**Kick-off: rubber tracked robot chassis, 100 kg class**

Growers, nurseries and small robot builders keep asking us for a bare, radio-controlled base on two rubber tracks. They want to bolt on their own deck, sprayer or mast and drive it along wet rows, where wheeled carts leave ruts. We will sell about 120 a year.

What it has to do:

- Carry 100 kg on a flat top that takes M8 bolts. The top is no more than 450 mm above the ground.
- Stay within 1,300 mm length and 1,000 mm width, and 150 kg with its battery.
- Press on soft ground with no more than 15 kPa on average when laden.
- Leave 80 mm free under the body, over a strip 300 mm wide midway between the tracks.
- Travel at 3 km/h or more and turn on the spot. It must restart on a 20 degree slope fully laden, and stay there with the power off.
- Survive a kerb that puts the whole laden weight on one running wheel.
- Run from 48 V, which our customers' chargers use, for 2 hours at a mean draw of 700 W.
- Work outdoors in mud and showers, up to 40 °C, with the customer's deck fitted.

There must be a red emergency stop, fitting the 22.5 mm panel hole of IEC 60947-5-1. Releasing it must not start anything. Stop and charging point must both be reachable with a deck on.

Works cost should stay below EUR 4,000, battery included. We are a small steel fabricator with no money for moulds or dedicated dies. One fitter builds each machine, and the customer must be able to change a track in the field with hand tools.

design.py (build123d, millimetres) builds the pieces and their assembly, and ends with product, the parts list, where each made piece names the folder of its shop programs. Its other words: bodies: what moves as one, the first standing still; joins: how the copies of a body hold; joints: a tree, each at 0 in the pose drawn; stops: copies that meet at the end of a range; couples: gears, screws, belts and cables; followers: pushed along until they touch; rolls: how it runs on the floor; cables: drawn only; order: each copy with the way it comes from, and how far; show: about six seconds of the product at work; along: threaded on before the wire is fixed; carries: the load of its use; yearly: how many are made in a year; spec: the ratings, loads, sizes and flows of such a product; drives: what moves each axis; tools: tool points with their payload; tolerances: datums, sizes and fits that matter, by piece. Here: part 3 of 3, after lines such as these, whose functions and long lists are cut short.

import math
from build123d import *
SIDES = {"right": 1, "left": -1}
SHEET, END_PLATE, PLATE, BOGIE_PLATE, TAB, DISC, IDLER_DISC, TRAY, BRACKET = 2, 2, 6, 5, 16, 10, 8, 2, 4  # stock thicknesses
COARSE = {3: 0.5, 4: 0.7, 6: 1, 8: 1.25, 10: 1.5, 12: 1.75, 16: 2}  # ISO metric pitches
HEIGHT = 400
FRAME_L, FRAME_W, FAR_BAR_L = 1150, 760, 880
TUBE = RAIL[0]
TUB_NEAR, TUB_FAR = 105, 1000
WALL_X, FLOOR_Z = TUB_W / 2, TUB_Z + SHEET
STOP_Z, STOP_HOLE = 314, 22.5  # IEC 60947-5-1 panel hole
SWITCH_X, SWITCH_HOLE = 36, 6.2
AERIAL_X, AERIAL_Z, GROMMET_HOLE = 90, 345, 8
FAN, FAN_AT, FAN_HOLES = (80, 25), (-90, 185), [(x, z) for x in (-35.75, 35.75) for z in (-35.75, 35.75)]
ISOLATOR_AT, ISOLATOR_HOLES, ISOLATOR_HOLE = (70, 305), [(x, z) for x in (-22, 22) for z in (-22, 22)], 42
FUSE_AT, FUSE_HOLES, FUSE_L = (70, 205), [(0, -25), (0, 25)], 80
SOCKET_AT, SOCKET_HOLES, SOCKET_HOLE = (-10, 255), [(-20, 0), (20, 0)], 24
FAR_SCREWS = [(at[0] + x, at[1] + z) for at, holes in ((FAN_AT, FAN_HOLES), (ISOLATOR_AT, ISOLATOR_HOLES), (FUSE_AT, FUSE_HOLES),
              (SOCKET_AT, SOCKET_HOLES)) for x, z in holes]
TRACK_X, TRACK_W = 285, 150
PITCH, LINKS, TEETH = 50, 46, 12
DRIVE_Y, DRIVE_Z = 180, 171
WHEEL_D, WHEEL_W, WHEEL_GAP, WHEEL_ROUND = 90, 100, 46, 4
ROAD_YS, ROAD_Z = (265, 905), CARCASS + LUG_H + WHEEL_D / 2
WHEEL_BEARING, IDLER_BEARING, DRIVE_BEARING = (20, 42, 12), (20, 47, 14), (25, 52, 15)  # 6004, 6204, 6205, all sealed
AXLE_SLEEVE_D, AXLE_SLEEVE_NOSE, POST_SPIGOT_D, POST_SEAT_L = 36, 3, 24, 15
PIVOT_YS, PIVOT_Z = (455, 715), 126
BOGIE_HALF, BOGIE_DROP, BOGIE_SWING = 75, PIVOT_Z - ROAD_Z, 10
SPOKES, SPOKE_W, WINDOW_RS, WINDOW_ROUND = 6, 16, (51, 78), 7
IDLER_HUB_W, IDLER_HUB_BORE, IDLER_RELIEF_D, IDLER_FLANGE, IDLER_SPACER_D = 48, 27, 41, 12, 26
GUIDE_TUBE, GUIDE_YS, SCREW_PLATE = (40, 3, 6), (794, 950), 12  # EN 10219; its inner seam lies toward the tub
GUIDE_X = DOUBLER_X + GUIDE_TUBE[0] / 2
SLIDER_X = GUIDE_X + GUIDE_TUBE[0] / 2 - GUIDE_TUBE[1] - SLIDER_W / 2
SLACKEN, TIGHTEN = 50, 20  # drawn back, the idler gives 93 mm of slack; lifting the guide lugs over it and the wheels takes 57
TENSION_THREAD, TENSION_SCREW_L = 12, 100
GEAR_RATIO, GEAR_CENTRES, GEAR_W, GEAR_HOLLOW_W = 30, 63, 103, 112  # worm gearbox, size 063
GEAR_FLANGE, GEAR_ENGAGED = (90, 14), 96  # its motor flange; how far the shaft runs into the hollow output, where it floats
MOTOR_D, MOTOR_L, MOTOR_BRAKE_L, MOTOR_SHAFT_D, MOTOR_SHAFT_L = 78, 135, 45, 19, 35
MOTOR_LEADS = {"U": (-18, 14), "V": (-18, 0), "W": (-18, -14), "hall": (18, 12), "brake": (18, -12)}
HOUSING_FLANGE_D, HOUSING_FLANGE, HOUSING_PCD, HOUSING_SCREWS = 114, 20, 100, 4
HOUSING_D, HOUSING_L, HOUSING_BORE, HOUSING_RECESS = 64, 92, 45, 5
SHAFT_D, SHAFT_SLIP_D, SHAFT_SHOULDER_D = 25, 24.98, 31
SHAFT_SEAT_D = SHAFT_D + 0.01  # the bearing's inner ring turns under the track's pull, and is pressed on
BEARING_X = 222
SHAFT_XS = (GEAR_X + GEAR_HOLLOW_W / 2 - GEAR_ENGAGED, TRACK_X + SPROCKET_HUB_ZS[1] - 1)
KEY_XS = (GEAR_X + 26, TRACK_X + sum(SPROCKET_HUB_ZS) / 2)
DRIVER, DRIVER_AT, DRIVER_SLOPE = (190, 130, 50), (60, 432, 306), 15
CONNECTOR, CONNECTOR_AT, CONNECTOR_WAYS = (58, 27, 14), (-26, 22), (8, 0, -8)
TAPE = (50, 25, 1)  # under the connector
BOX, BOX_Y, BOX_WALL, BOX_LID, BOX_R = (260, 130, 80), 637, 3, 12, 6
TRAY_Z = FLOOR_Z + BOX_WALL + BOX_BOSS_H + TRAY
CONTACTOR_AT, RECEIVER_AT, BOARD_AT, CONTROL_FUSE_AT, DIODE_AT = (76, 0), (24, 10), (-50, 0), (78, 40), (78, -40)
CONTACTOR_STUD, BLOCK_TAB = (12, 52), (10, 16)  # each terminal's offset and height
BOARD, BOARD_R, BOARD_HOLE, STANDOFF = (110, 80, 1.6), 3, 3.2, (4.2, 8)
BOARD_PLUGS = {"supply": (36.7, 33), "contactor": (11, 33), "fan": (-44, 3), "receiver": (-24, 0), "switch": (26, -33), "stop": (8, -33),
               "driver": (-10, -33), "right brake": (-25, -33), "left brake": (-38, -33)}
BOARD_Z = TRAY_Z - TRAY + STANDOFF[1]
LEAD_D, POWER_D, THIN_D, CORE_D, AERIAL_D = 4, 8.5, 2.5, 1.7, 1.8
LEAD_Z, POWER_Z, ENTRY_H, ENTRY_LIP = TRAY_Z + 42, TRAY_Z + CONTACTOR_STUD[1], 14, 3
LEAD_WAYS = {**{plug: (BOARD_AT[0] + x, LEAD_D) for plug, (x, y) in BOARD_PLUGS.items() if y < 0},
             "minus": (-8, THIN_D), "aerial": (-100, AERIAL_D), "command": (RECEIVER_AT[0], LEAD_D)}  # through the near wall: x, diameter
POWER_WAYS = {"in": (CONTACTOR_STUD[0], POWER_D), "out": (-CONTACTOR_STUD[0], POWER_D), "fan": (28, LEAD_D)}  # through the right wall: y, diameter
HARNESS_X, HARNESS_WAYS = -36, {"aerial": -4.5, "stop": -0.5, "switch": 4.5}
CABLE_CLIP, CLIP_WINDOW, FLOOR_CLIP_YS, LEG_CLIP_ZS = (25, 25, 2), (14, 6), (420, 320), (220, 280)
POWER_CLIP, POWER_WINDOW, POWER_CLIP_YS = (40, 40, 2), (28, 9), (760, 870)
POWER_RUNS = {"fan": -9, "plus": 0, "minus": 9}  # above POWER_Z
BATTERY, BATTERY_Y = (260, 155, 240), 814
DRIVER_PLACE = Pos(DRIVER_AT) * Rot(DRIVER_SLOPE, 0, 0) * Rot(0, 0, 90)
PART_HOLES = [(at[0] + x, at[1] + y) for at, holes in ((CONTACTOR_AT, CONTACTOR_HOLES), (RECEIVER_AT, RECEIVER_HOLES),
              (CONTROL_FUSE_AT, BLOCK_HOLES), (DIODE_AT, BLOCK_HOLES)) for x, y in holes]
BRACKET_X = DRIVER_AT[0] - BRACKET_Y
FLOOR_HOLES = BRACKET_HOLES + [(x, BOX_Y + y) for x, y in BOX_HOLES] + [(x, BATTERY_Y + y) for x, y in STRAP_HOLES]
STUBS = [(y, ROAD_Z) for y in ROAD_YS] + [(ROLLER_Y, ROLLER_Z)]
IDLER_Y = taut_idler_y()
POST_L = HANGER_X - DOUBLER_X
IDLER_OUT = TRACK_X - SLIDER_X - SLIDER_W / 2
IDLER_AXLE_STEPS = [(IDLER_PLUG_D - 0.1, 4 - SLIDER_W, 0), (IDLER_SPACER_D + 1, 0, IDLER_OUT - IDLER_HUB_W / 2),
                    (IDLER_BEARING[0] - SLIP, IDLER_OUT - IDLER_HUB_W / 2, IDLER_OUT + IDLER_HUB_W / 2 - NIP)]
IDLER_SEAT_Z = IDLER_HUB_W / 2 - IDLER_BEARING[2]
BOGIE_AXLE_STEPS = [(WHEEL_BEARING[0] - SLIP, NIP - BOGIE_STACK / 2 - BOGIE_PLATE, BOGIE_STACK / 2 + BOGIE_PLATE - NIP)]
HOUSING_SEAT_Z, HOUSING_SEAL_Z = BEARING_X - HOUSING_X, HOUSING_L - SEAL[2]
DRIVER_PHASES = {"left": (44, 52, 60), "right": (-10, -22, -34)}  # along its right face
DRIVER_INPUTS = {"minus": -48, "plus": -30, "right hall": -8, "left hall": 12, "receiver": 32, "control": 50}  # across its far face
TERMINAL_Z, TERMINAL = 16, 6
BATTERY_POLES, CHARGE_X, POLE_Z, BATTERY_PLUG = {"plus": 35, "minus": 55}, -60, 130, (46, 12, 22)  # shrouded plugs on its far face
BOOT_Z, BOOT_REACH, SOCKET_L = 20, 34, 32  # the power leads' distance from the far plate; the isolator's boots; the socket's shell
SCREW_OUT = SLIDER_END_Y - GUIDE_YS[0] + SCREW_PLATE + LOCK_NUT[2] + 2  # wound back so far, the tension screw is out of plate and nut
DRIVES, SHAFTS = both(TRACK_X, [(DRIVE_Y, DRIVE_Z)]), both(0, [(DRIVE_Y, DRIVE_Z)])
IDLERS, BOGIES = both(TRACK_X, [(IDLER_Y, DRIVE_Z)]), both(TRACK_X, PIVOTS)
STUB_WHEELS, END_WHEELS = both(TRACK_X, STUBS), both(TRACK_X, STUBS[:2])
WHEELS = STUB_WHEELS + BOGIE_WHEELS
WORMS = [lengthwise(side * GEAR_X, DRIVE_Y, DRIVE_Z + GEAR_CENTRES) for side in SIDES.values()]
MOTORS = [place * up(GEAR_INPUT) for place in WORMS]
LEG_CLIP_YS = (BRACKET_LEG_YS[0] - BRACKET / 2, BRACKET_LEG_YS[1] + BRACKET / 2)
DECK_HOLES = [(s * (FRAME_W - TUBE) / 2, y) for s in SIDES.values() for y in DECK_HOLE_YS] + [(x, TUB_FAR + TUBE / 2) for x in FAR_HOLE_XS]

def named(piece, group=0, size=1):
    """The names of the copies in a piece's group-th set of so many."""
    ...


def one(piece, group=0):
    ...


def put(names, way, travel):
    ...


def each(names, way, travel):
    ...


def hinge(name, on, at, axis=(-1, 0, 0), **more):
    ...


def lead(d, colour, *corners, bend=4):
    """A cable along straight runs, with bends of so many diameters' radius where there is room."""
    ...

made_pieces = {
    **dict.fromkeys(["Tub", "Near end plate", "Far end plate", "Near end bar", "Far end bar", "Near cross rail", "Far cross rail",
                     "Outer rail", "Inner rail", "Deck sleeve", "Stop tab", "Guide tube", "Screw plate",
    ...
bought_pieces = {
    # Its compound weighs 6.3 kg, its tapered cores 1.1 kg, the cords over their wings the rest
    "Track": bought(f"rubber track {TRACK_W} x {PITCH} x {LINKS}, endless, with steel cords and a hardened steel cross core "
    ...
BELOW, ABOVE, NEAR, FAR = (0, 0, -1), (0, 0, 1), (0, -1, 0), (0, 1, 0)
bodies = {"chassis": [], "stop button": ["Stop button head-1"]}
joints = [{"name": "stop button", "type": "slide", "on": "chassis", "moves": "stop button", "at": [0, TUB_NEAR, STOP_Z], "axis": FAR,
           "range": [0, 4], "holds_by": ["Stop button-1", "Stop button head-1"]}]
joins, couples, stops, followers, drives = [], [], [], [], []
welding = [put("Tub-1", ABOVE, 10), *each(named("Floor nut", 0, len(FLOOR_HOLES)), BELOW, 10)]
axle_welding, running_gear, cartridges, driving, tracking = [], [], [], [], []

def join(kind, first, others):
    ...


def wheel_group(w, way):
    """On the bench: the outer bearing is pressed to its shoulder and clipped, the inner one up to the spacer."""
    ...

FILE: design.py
def hang_wheel(w, way):
    """An end wheel rises into place, so the first comes off without the sprocket; its axle bolt goes in from outside."""
    out, inward, nut = (way, 0, 0), (-way, 0, 0), w - w // len(STUBS)
    steps = [{"group": f"wheel {w + 1}", "steps": [*wheel_group(w, way), put(one("Axle sleeve", w), inward, 30)]}]
    bolt = [put(one("Wheel washer", w), out, 20), put(one("Axle bolt, thread lock", w), out, 160)]
    if w % len(STUBS) == 2:
        return [*steps, put(f"@wheel {w + 1}", out, 30), *bolt]
    return [*steps, put(f"@wheel {w + 1}", BELOW, 100), *bolt, *each([one("Axle nut washer", nut), one("Axle nut, thread lock", nut)], inward, 25)]


for k, (side, way) in enumerate(SIDES.items()):
    out, inward = (way, 0, 0), (-way, 0, 0)
    drive, rotor, slider, idler, tension = (f"{side} {name}" for name in ("drive", "rotor", "slider", "idler", "tension screw"))
    doubler, guide, track, sprocket = (one(name, k) for name in ("Wall doubler", "Guide tube", "Track", "Sprocket"))
    discs, bolts = named("End disc", k, 2), named("End bolt, thread lock", k, 2)

    # MIG welds of the body: 3 mm fillets, all round on both faces of a hanger; 5 mm where posts and bosses meet the doubler
    welding.append(put(doubler, out, 20))
    join("weld", doubler, ["Tub-1", *named("Axle tube", 0, 2), one("Roller post", k), guide, *named("Pivot boss", k, 2), *named("Stop tab", k, 2)])
    join("weld", guide, [one("Screw plate", k)])
    axle_welding += [put(one("Roller post", k), out, 20), put(guide, out, 20), put(one("Screw plate", k), NEAR, 20)]

    # End road wheels and the upper roller
    for n, tube in enumerate(named("Axle tube", 0, 2)):
        join("weld", tube, [one("Wheel hanger", 2 * k + n)])
        join("press", tube, [one("Axle tube plug", 2 * k + n)])
        axle_welding.append(put(one("Wheel hanger", 2 * k + n), out, 30))
    running_gear.append(put(named("Axle tube plug", k, 2), out, 20))
    for w in range(3 * k, 3 * k + 3):
        joints.append(hinge(f"wheel {w + 1}", "chassis", WHEELS[w].position))
        running_gear += hang_wheel(w, way) if w > 3 * k else []

    for n in range(2):
        b = 2 * k + n
        bogie, tube, tab, boss, nipple = f"bogie {b + 1}", *(one(name, b) for name in ("Bogie tube", "Stop tab", "Pivot boss", "Grease nipple"))
        bushes, seals, thrust = (named(name, b, 2) for name in ("Pivot bush", "Pivot seal", "Thrust washer"))
        plates = [one("Inner bogie plate", b), one("Outer bogie plate", b)]
        join("weld", boss, ["Tub-1", tab])
        join("weld", tube, plates)
        join("press", tube, bushes + seals)
        axle_welding += [put(boss, out, 30), put(tab, BELOW, 20)]
        bodies[bogie] = [*plates, tube, *bushes, *seals, nipple]
        joints.append(hinge(bogie, "chassis", BOGIES[b].position, range=[-BOGIE_SWING, BOGIE_SWING]))
        stops += [{"joint": bogie, "at": at, "between": [plates[0], tab]} for at in (-BOGIE_SWING, BOGIE_SWING)]
        steps = [put(tube, ABOVE, 10), put(plates[0], inward, 20), put(plates[1], out, 20), *each([bushes[0], seals[0]], inward, 30),
                 *each([bushes[1], seals[1]], out, 30), put(nipple, ABOVE, 15)]
        for a in (2 * b, 2 * b + 1):
            w = len(STUB_WHEELS) + a
            collars, washers, screws = (named(name, a, 2) for name in ("Wheel collar", "Axle washer", "Axle screw, thread lock"))
            bodies[bogie] += [one("Bogie axle", a), one("Wheel spacer", w), *named("Wheel bearing inner ring", w, 2), *collars, *washers, *screws]
            joints.append(hinge(f"wheel {w + 1}", bogie, WHEELS[w].position))
            running_gear.append({"group": f"wheel {w + 1}", "steps": [
                *wheel_group(w, way), put(one("Bogie axle", a), out, 120), put(collars[0], inward, 25), put(collars[1], out, 25)]})
            steps += [put(f"@wheel {w + 1}", BELOW, 90), *each([washers[0], screws[0]], inward, 35), *each([washers[1], screws[1]], out, 35)]
        running_gear += [{"group": bogie, "steps": steps}, put(thrust[0], out, 140), put(f"@{bogie}", out, 150),
                         *each([thrust[1], one("Pivot washer", b), one("Pivot bolt, thread lock", b)], out, 30)]

    outer, inner = named("Idler bearing outer ring", k, 2), named("Idler bearing inner ring", k, 2)
    slide, hub, push = one("Slider", k), one("Idler hub", k), one("Tension screw", k)
    join("weld", slide, [one("Idler axle", k)])
    join("press", hub, outer)
    bodies[slider] = [slide, *inner, discs[1], bolts[1],
                      *[one(name, k) for name in ("Idler axle", "Idler spacer", "Clamp washer", "Clamp bolt, thread lock")]]
    bodies[idler] = [hub, one("Idler disc", k), *outer, *named("Idler screw, thread lock", k, SPOKES)]
    bodies[tension] = [push]
    joints += [
        {"name": slider, "type": "slide", "on": "chassis", "moves": slider, "at": [way * SLIDER_X, GUIDE_YS[1], DRIVE_Z], "axis": FAR,
         "range": [-SLACKEN, TIGHTEN], "holds_by": [one("Clamp washer", k), guide]},
        {"name": tension, "type": "screw", "on": "chassis", "moves": tension, "at": [way * GUIDE_X, GUIDE_YS[0], DRIVE_Z], "axis": FAR,
         "pitch": COARSE[TENSION_THREAD], "range": [mm * 360 / COARSE[TENSION_THREAD] for mm in (-SCREW_OUT, TIGHTEN)], "comes_out": True,
         "holds_by": [one("Lock nut", k), one("Screw plate", k)]},
        hinge(idler, slider, IDLERS[k].position)]
    followers.append({"joint": slider, "between": [slide, push], "pushed": True})
    running_gear += [
        {"group": slider, "steps": [put(slide, ABOVE, 10), put(one("Idler axle", k), out, 40)]}, put(f"@{slider}", FAR, 150),
        *each([one("Clamp washer", k), one("Clamp bolt, thread lock", k)], out, 40),
        {"group": tension, "steps": [put(push, ABOVE, 10), put(one("Lock nut", k), FAR, 90)]}, put(f"@{tension}", NEAR, 70),
        {"group": idler, "steps": [put(hub, ABOVE, 10), put([outer[1], inner[1]], out, 25), put(one("Idler spacer", k), inward, 50),
                                   put([outer[0], inner[0]], inward, 25), put(one("Idler disc", k), out, 40),
                                   put(named("Idler screw, thread lock", k, SPOKES), out, 30)]},
        put(f"@{idler}", out, 60), *each([discs[1], bolts[1]], out, 30)]

    # Drive: the bearing cartridge is finished on the bench, and the gear motor slides on and off it by four screws from outside
    keys, housing, clip, seal = named("Key", k, 2), one("Bearing housing", k), one("Drive circlip", k), one("Shaft seal", k)
    rings = [one("Drive bearing outer ring", k), one("Drive bearing inner ring", k)]
    join("press", housing, [rings[0], seal])
    join("press", one("Drive shaft", k), [rings[1]])
    join("press", one("Gearbox case", k), [one("Output cap", k)])
    join("snap", housing, [clip])
    bodies[drive] = [*[one(name, k) for name in ("Drive shaft", "Worm wheel", "Seal sleeve", "Sprocket hub")], sprocket, rings[1], *keys,
                     discs[0], bolts[0], *named("Sprocket screw, thread lock", k, SPOKES)]
    bodies[rotor] = [one("Worm", k), one("Motor rotor", k)]
    joints += [hinge(drive, "chassis", DRIVES[k].position), hinge(rotor, "chassis", WORMS[k].position, FAR)]
    couples.append({"follows": rotor, "drive": drive, "ratio": GEAR_RATIO, "between": [one("Worm", k), one("Worm wheel", k)], "unit": True})
    couples.append({"follows": idler, "drive": drive, "between": [sprocket, one("Idler disc", k)], "belt": track, "ratio": 1})
    drives.append({"joint": drive, "by": [one("Motor stator", k), one("Motor rotor", k)], "rated": 70, "peak": 140, "speed": 600, "brake": True})
    cartridges += [
        {"group": f"{side} shaft", "steps": [put(one("Drive shaft", k), ABOVE, 10), put(rings, out, 90)]},
        {"group": f"{side} cartridge", "steps": [put(housing, ABOVE, 10), put(f"@{side} shaft", out, 200),
                                                 *each([clip, one("Seal sleeve", k), seal], out, 70), put(keys, (0, way, 0), 15)]},
        {"put": [f"@{side} cartridge"], "path": [[-way * (SHAFT_XS[1] - WALL_X + SHEET + 2), 0, 0], [0, 0, 320]]},
        put(named("Housing screw, thread lock", k, HOUSING_SCREWS), out, 35)]
    driving += [
        {"group": f"{side} gear motor", "steps": [
            put([one(name, k) for name in ("Gearbox case", "Worm wheel", "Worm")], ABOVE, 10),
            put([one(f"Motor {name}", k) for name in ("housing", "stator", "rotor", "brake")], FAR, 60),
            put(named("Motor screw, thread lock", k, 4), FAR, 30)]},
        {"put": [f"@{side} gear motor"], "path": [[-way * (GEAR_ENGAGED + 2), 0, 0], [0, 0, 320]]},
        put(named("Gearbox screw, thread lock", k, 4), out, 50),
        {"group": f"{side} sprocket", "steps": [put(one("Sprocket hub", k), ABOVE, 10), put(sprocket, out, 40),
                                                put(named("Sprocket screw, thread lock", k, SPOKES), out, 30)]},
        put(f"@{side} sprocket", out, 60), *each([discs[0], bolts[0]], out, 30), *hang_wheel(3 * k, way)]
    tracking.append({"put": [track], "in_place": "wound"})  # the endless track is hooked on the teeth and laid over the drawn-back idler

    join("weld", one("Outer rail", k), ["Near end bar-1", "Far end bar-1", "Far cross rail-1", *named("Deck sleeve", k, 2)])
    join("weld", one("Inner rail", k), ["Near end bar-1", "Near cross rail-1", "Far cross rail-1", "Tub-1"])
    join("press", "Near end bar-1", [one("Tube plug", k)])
    join("press", "Far end bar-1", [one("Tube plug", 2 + k)])
    tracking.append(put([one("Tube plug", k), one("Tube plug", 2 + k)], out, 20))

join("weld", "Tub-1", ["Near end plate-1", "Far end plate-1", *named("Axle tube", 0, 2)])
join("weld", "Near end plate-1", ["Near cross rail-1"])
join("weld", "Far cross rail-1", ["Far end plate-1", *named("Deck sleeve", 2, 2)])
join("press", "Tub-1", named("Floor nut", 0, len(FLOOR_HOLES)))
join("press", "Electrics tray-1", named("Tray nut", 0, len(PART_HOLES)) + named("Standoff", 0, 4))
join("snap", "Control box-1", ["Lead grommet-1", "Power grommet-1"])
join("glue", "Connector tape-1", ["Motor driver-1", "Phase connector-1"])
join("glue", "Battery strap-1", ["Battery pad-1"])
join("glue", "Tub-1", named("Cable clip", 0, 2) + named("Power clip", 0, 2))
join("glue", "Driver bracket-1", named("Cable clip", 0, 5)[2:])

SLOPE_UP = tuple(DRIVER_PLACE.z_axis.direction)

order = [
    *welding, *each(named("Axle tube", 0, 2), (1, 0, 0), 460), put("Near end plate-1", NEAR, 20), put("Far end plate-1", FAR, 20), *axle_welding,
    {"group": "top frame", "steps": [*each(["Near end bar-1", *named("Outer rail", 0, 2), "Far end bar-1", "Far cross rail-1",
                                            *named("Inner rail", 0, 2), "Near cross rail-1"], ABOVE, 30),
                                     put(named("Deck sleeve", 0, len(DECK_HOLES)), ABOVE, 30)]},
    put("@top frame", ABOVE, 40), put(named("Pivot pin", 0, 2), (1, 0, 0), 600), put(named("Set screw, thread lock", 0, 4), ABOVE, 15),
    put(named("Cable clip", 0, 2), ABOVE, 310), {"put": named("Power clip", 0, 2), "path": [[-30, 0, 0], [0, 0, 270]]},
    *running_gear, *cartridges, *driving, *tracking,
    put(["Stop button-1", "Stop button head-1"], NEAR, 30), put("Contact block-1", FAR, 20), put("Grommet-1", NEAR, 15),
    put("Power switch-1", FAR, 25), put("Switch nut-1", NEAR, 20),
    *[{"put": [unit], "path": [[0, -50, 0], [0, 0, 270]]} for unit in ("Fan-1", "Main fuse-1", "Charge socket-1", "Isolator-1")],
    put(named("Panel screw, thread lock", 0, len(FAR_SCREWS)), FAR, 15),
    {"group": "switchgear", "steps": [
        put("Electrics tray-1", ABOVE, 10), put(named("Tray nut", 0, len(PART_HOLES)), BELOW, 10), put(named("Standoff", 0, 4), BELOW, 15),
        *each(["Control fuse-1", "Return diode-1", "Contactor-1", "Receiver-1", "Interface board-1"], ABOVE, 20),
        put(named("Unit screw", 0, len(PART_HOLES)), ABOVE, 20), put(named("Board screw", 0, 4), ABOVE, 15)]},
    {"group": "control box", "steps": [put("Control box-1", ABOVE, 10), put("@switchgear", ABOVE, 90),
                                       put(named("Tray screw, nylon patch", 0, 4), ABOVE, 20),
                                       put("Lead grommet-1", NEAR, 15), put("Power grommet-1", (1, 0, 0), 15)]},
    put("@control box", ABOVE, 310), put(named("Box screw, nylon patch", 0, 4), ABOVE, 20),
    {"group": "driver", "steps": [put("Driver bracket-1", ABOVE, 10), put("Motor driver-1", SLOPE_UP, 20),
                                  put(named("Driver screw, thread lock", 0, 4), [-v for v in SLOPE_UP], 15),
                                  *each(["Connector tape-1", "Phase connector-1"], SLOPE_UP, 20),
                                  put("Cable clip-3", NEAR, 20), put(["Cable clip-4", "Cable clip-5"], FAR, 20)]},
    put("@driver", ABOVE, 310), put(named("Bracket screw, thread lock", 0, 4), ABOVE, 20),
    *[{"put": [one("Output cap", k)], "path": [[-way * 10, 0, 0], [0, 0, 280]]} for k, way in enumerate(SIDES.values())],
    put("Control box lid-1", ABOVE, 230), put(named("Lid screw", 0, 4), ABOVE, 25),
    *each(["Battery tray-1", "Battery-1"], ABOVE, 310),
    {"group": "strap", "steps": [put("Battery strap-1", ABOVE, 10), put("Battery pad-1", BELOW, 20)]},
    put("@strap", ABOVE, 310), put(named("Strap screw, thread lock", 0, 4), ABOVE, 20),
]


def at_driver(x, y, z):
    return (DRIVER_PLACE * Pos(x, y, z)).position


def to_driver(name, reach=28):
    """The last two corners of a lead that ends on the driver's far face."""
    return [at_driver(DRIVER[0] / 2 + TERMINAL + ahead, DRIVER_INPUTS[name], TERMINAL_Z) for ahead in (reach, 0)]


def from_motor(k, name, reach):
    return [(MOTORS[k] * Pos(*MOTOR_LEADS[name], MOTOR_L + MOTOR_BRAKE_L + 5 + ahead)).position for ahead in (0, reach)]


def on_tray(at, x, y, z):
    return Vector(at[0] + x, BOX_Y + at[1] + y, TRAY_Z + z)


def from_board(plug, rise, pin=0):
    x, y = BOARD_PLUGS[plug]
    return [on_tray(BOARD_AT, x + pin, y, BOARD_Z + BOARD[2] - TRAY_Z + z) for z in (0, rise)]


def out_of_box(name, reach):
    """Through the near wall's grommet."""
    return [(LEAD_WAYS[name][0], BOX_Y - BOX[1] / 2 - ahead, LEAD_Z) for ahead in (-20, reach)]


def from_plug(plug, reach):
    """From a plug of the board's near row, out of the box."""
    return [*from_board(plug, LEAD_Z - BOARD_Z - BOARD[2]), out_of_box(plug, reach)[1]]


def from_battery(x, reach):
    return [(x, BATTERY_Y + BATTERY[1] / 2 + BATTERY_PLUG[1] + ahead, FLOOR_Z + TRAY + POLE_Z) for ahead in (0, reach)]


def on_far_plate(at, x, z, depth=BOOT_Z):
    return Vector(at[0] + x, TUB_FAR - depth, at[1] + z)


def stud(name, x=0, y=0, z=0):
    return on_tray(CONTACTOR_AT, x, POWER_WAYS[name][0] + y, CONTACTOR_STUD[1] + z)


def from_block(at, end, rise):
    return [on_tray(at, end * BLOCK_TAB[0], 0, BLOCK_TAB[1] + z) for z in (0, rise)]


def along_wall(name, *ys):
    """Through the clips on the right wall."""
    return [(WALL_X - SHEET - POWER_CLIP[2] - POWER_WINDOW[1] / 2, y, POWER_Z + POWER_RUNS[name]) for y in ys]


def through_clips(name):
    """Under pivot pin and axle tube along the floor, and up the bracket's near leg."""
    x, rise = HARNESS_WAYS[name], CABLE_CLIP[2] + CLIP_WINDOW[1] / 2
    floor, leg = FLOOR_Z + rise, LEG_CLIP_YS[0] - rise
    return [(HARNESS_X + x, 485, floor), (HARNESS_X + x, leg - 15, floor), (HARNESS_X + x, leg - 15, floor + 30 - x),
            (BRACKET_X + x, leg, LEG_CLIP_ZS[0] - 30 - x), (BRACKET_X + x, leg, LEG_CLIP_ZS[0] + 30)]


def up_the_leg(x):
    """Through a clip on the bracket's far leg, x from its middle."""
    return [(BRACKET_X + x, LEG_CLIP_YS[1] + CABLE_CLIP[2] + CLIP_WINDOW[1] / 2, LEG_CLIP_ZS[1] + z) for z in (-30, 25)]


def from_receiver(x, y, rise):
    return [on_tray(RECEIVER_AT, x, y, 16 + z) for z in (0, rise)]


# Supply rails
#   48 V power, 50 A lasting and 100 A peak: battery -> main fuse 100 A -> isolator -> contactor -> driver, and back to the battery, in 16 mm2.
#     The return diode bridges the contactor from driver to battery, so braking current has its way home when the contactor opens.
#   48 V control, 0.9 A: contactor's input stud -> control fuse 3 A -> the board's 2 A fuse -> power switch -> hold relay -> stop button.
#   5 V, 0.1 A: the board's converter, behind the power switch -> receiver and the driver's enable.
#   Charging, 10 A: socket in the far plate -> the battery's charge plug and protection, by a 2-core lead.
# Loads and inputs
#   Motors: the driver's two channels, 25 A lasting and 50 A peak each, by three 6 mm2 phase leads; Hall sensors and thermistor by a 7-core lead each.
#   Power switch, by a 3-core lead: pushed to start, it pulls the hold relay in through the contactor's mirror contact, so not if that has welded.
#   Stop button, by a 4-core lead: one contact drops hold relay, contactor, brakes and fan, the other the driver's enable.
#     Released, it starts nothing until the switch is pushed to start again, and the driver then waits for a centred stick.
#   Contactor, by a 4-core lead for coil and mirror contact, and a single core from the same plug to its output stud:
#     the board charges the driver through 47 ohm, and closes the coil's switch a second later.
#   Brakes: 48 V 12 W each, switched on the board while the driver's release relay is closed, by a 2-core lead each; relay and enable share a 4-core lead.
#   Fan: 48 V 3 W by a 2-core lead; it blows in at the far plate, along the motors and gearboxes, and out at the near plate.
#   Receiver: commands the driver by a 4-core lead; its aerial leaves the steel tub through the grommet.
FACE_Y, CONNECTOR_Z = -DRIVER[1] / 2 - TERMINAL, DRIVER[2] + TAPE[2] + 6
FAN_WAY_Y = BOX_Y + POWER_WAYS["fan"][0]
cables = [
    lead(POWER_D, "red", *from_battery(BATTERY_POLES["plus"], 60), on_far_plate(FUSE_AT, -70, -82), on_far_plate(FUSE_AT, 0, -82),
         on_far_plate(FUSE_AT, 0, -FUSE_L / 2)),
    lead(POWER_D, "red", on_far_plate(FUSE_AT, 0, FUSE_L / 2), on_far_plate(ISOLATOR_AT, 0, -BOOT_REACH)),
    lead(POWER_D, "red", on_far_plate(ISOLATOR_AT, BOOT_REACH, 0), on_far_plate(ISOLATOR_AT, 80, 0),
         *along_wall("plus", TUB_FAR - BOOT_Z, stud("in").Y), stud("in")),
    lead(POWER_D, "red", stud("out"), stud("out", 90), (125, 585, 290), *to_driver("plus", 50)),
    lead(POWER_D, "black", *from_battery(BATTERY_POLES["minus"], 35), *along_wall("minus", 935, 690), (170, 600, 240), *to_driver("minus", 46)),
    lead(6, "black", *from_battery(CHARGE_X, 20), on_far_plate(SOCKET_AT, 0, 0, SOCKET_L + 20), on_far_plate(SOCKET_AT, 0, 0, SOCKET_L)),
    lead(4, "red", stud("out", z=3), stud("out", 12, -28, 3), from_block(DIODE_AT, 1, 0)[0]),
    lead(4, "red", stud("in", z=3), stud("in", -30, 0, 3), stud("in", -30, -38, -3), *from_block(DIODE_AT, -1, 22)[::-1]),
    lead(THIN_D, "red", stud("in", z=3), *from_block(CONTROL_FUSE_AT, 1, 36)[::-1]),
    lead(THIN_D, "red", *from_block(CONTROL_FUSE_AT, -1, 16), (20, 684, 143), *from_board("supply", 32, -2)[::-1]),
    lead(THIN_D, "black", *from_board("supply", 24, 2), *out_of_box("minus", 12), (45, 560, 215), *up_the_leg(18),
         *[at_driver(DRIVER[0] / 2 + 4, DRIVER_INPUTS["minus"], z) for z in (-15, TERMINAL_Z - 5)]),
    lead(LEAD_D, "black", on_far_plate(FAN_AT, 30, -30, FAN[1]), on_far_plate(FAN_AT, 30, -30, 55), *along_wall("fan", 945, FAN_WAY_Y + 12),
         (150, FAN_WAY_Y, POWER_Z), (112, FAN_WAY_Y, POWER_Z), (100, 692, 168), (-80, 692, 160), *from_board("fan", 35)[::-1]),
    lead(LEAD_D, "black", *from_plug("switch", 25), *through_clips("switch"), (SWITCH_X, 175, STOP_Z), (SWITCH_X, TUB_NEAR + 15, STOP_Z)),
    lead(LEAD_D, "black", *from_plug("stop", 25), *through_clips("stop"), (0, 185, STOP_Z), (0, TUB_NEAR + 42, STOP_Z)),
    lead(LEAD_D, "black", *from_board("contactor", 42), (30, 668, 160), on_tray(CONTACTOR_AT, -42, 0, 34), on_tray(CONTACTOR_AT, -22, 0, 34)),
    lead(CORE_D, "red", *from_board("contactor", 55, -5), stud("out", -22, 0, 10), stud("out", z=3)),
    lead(3, "black", *from_board("receiver", 32), *from_receiver(-8, 12, 24)[::-1]),
    lead(LEAD_D, "black", *from_receiver(0, -16, LEAD_Z - TRAY_Z - 16), out_of_box("command", 26)[1], *up_the_leg(11), *to_driver("receiver")),
    lead(LEAD_D, "black", *from_plug("driver", 22), *up_the_leg(-11), *to_driver("control")),
    lead(5, "black", *from_motor(0, "hall", 70), (75, 560, 290), *to_driver("right hall", 34)),
    lead(5, "black", *from_motor(1, "hall", 55), (-30, 562, 255), (40, 562, 290), *to_driver("left hall", 36)),
    lead(LEAD_D, "black", *from_motor(0, "brake", 45), (-55, 505, 200), *from_plug("right brake", 30)[::-1]),
    lead(LEAD_D, "black", *from_motor(1, "brake", 50), *from_plug("left brake", 30)[::-1]),
    lead(AERIAL_D, "light grey", *from_receiver(-8, -6, 40), (-100, 620, 166), *out_of_box("aerial", 14), (-70, 535, 120), *through_clips("aerial"),
         (10, 235, 310), (AERIAL_X, 140, AERIAL_Z), (AERIAL_X, TUB_NEAR - 14, AERIAL_Z), (AERIAL_X - 10, TUB_NEAR - 9, AERIAL_Z - 64)),
]
for n, (phase, colour, way) in enumerate(zip("UVW", ("yellow", "green", "blue"), CONNECTOR_WAYS)):
    right_x, left_x, y = DRIVER_PHASES["right"][n], DRIVER_PHASES["left"][2 - n], CONNECTOR_AT[1] + way
    start, turn = from_motor(1, phase, 20 + 6 * n)
    cables += [
        lead(4.5, colour, *from_motor(0, phase, 20 + 8 * n), at_driver(30 + 8 * n, FACE_Y - 20 - 7 * n, TERMINAL_Z),
             at_driver(right_x, FACE_Y - 20 - 7 * n, TERMINAL_Z), at_driver(right_x, FACE_Y, TERMINAL_Z)),
        lead(4.5, colour, start, turn, (-48 + 7 * n, turn.Y, turn.Z), (-48 + 7 * n, 285, turn.Z), (-30 + 7 * n, 280 - 6 * n, 295),
             at_driver(-140, y + 11, CONNECTOR_Z),
             at_driver(-75, y, CONNECTOR_Z), at_driver(CONNECTOR_AT[0] - CONNECTOR[0] / 2, y, CONNECTOR_Z)),
        lead(4.5, "red", at_driver(CONNECTOR_AT[0] + CONNECTOR[0] / 2, y, CONNECTOR_Z), at_driver(left_x, y, CONNECTOR_Z + 6),
             at_driver(left_x, FACE_Y - 22, CONNECTOR_Z + 2), at_driver(left_x, FACE_Y - 22, TERMINAL_Z), at_driver(left_x, FACE_Y, TERMINAL_Z), bend=10)]

LAP = TEETH * PITCH  # the track's travel in one turn of the sprocket
RAILS = named("Inner rail", 0, 2) + named("Outer rail", 0, 2)


def travel(right, left, seconds):
    move = {"roll": (right + left) / 2}
    for side, run in zip(SIDES, (right, left)):
        move[f"{side} drive"] = 360 * run / LAP
        move |= {f"wheel {w + 1}": math.degrees(2 * run / WHEEL_D) for w, place in enumerate(WHEELS) if place.position.X * SIDES[side] > 0}
    return {"move": move, "seconds": seconds}


product = {
    "name": "Rubber tracked robot chassis",
    "yearly": 120,
    "pieces": {**{name: {"folder": name.lower().replace(" ", "_"), **piece} for name, piece in made_pieces.items()}, **bought_pieces},
    "bodies": bodies,
    "joins": joins,
    "joints": joints,
    "stops": stops,
    "couples": couples,
    "followers": followers,
    "drives": drives,
    "rolls": {"along": FAR, "wheels": []},
    "tools": [{"on": "Inner rail-1", "at": [WALL_X + TUBE / 2, sum(ROAD_YS) / 2, HEIGHT], "payload_kg": 100}],
    "carries": [{"on": RAILS, "newtons": 1000}],
    "tolerances": {
        "Bearing housing": {"features": [{"at": [0, 0, HOUSING_SEAT_Z + DRIVE_BEARING[2] / 2], "size": "H7", "ra": 1.6},
                                         {"at": [0, 0, HOUSING_RECESS / 2], "size": "H7"}]},
        "Idler hub": {"features": [{"at": [0, 0, s * (IDLER_HUB_W - IDLER_BEARING[2]) / 2], "size": "H6", "ra": 1.6} for s in (1, -1)]},
        "Drive shaft": {"features": [{"at": [-SHAFT_SEAT_D / 2, 0, BEARING_X + DRIVE_BEARING[2] / 2], "size": "js6", "ra": 0.8},
                                     *[{"at": [-SHAFT_SLIP_D / 2, 0, x], "size": "js7"} for x in KEY_XS]]},
        "Sprocket hub": {"features": [{"at": [-SHAFT_D / 2, 0, 0], "size": "H7"}]},
        "Bogie axle": {"features": [{"at": [BOGIE_AXLE_STEPS[0][0] / 2, 0, 0], "size": "js6", "ra": 1.6}]},
        "Idler axle": {"features": [{"at": [IDLER_AXLE_STEPS[2][0] / 2, 0, IDLER_OUT - IDLER_SEAT_Z], "size": "js6", "ra": 1.6}]},
        "Wheel hanger": {"features": [{"at": [0, 0, TAB / 2], "size": "H7"}]},
        "Roller post": {"features": [{"at": [0, 0, POST_L - POST_SEAT_L / 2], "size": "H8"}]},
    },
    "cables": cables,
    "order": order,
    "show": [travel(LAP, LAP, 2), travel(1.5 * LAP, 0.5 * LAP, 1), travel(LAP, LAP, 1), travel(0, 0, 2)],
    # 700 W is the mean draw; the loads are a kerb under one wheel or bogie when laden, and a stalled track
    "spec": {"size": [FRAME_L, FAR_BAR_L, HEIGHT], "grams": 133000, "volts": 48, "watts": 700, "run_hours": 2, "use": "vehicle, outdoor",
             "loads": [{"on": "Axle bolt, thread lock-1", "newtons": 2450, "way": ABOVE, "at": [TRACK_X, ROAD_YS[0], ROAD_Z]},
                       {"on": "Pivot pin-1", "newtons": 2200, "way": ABOVE, "at": [TRACK_X, PIVOT_YS[0], PIVOT_Z]},
                       {"on": "Idler axle-1", "newtons": 3800, "way": NEAR, "at": [TRACK_X, IDLER_Y, DRIVE_Z]},
                       {"joint": "right drive", "newton_metres": 140}]},
}
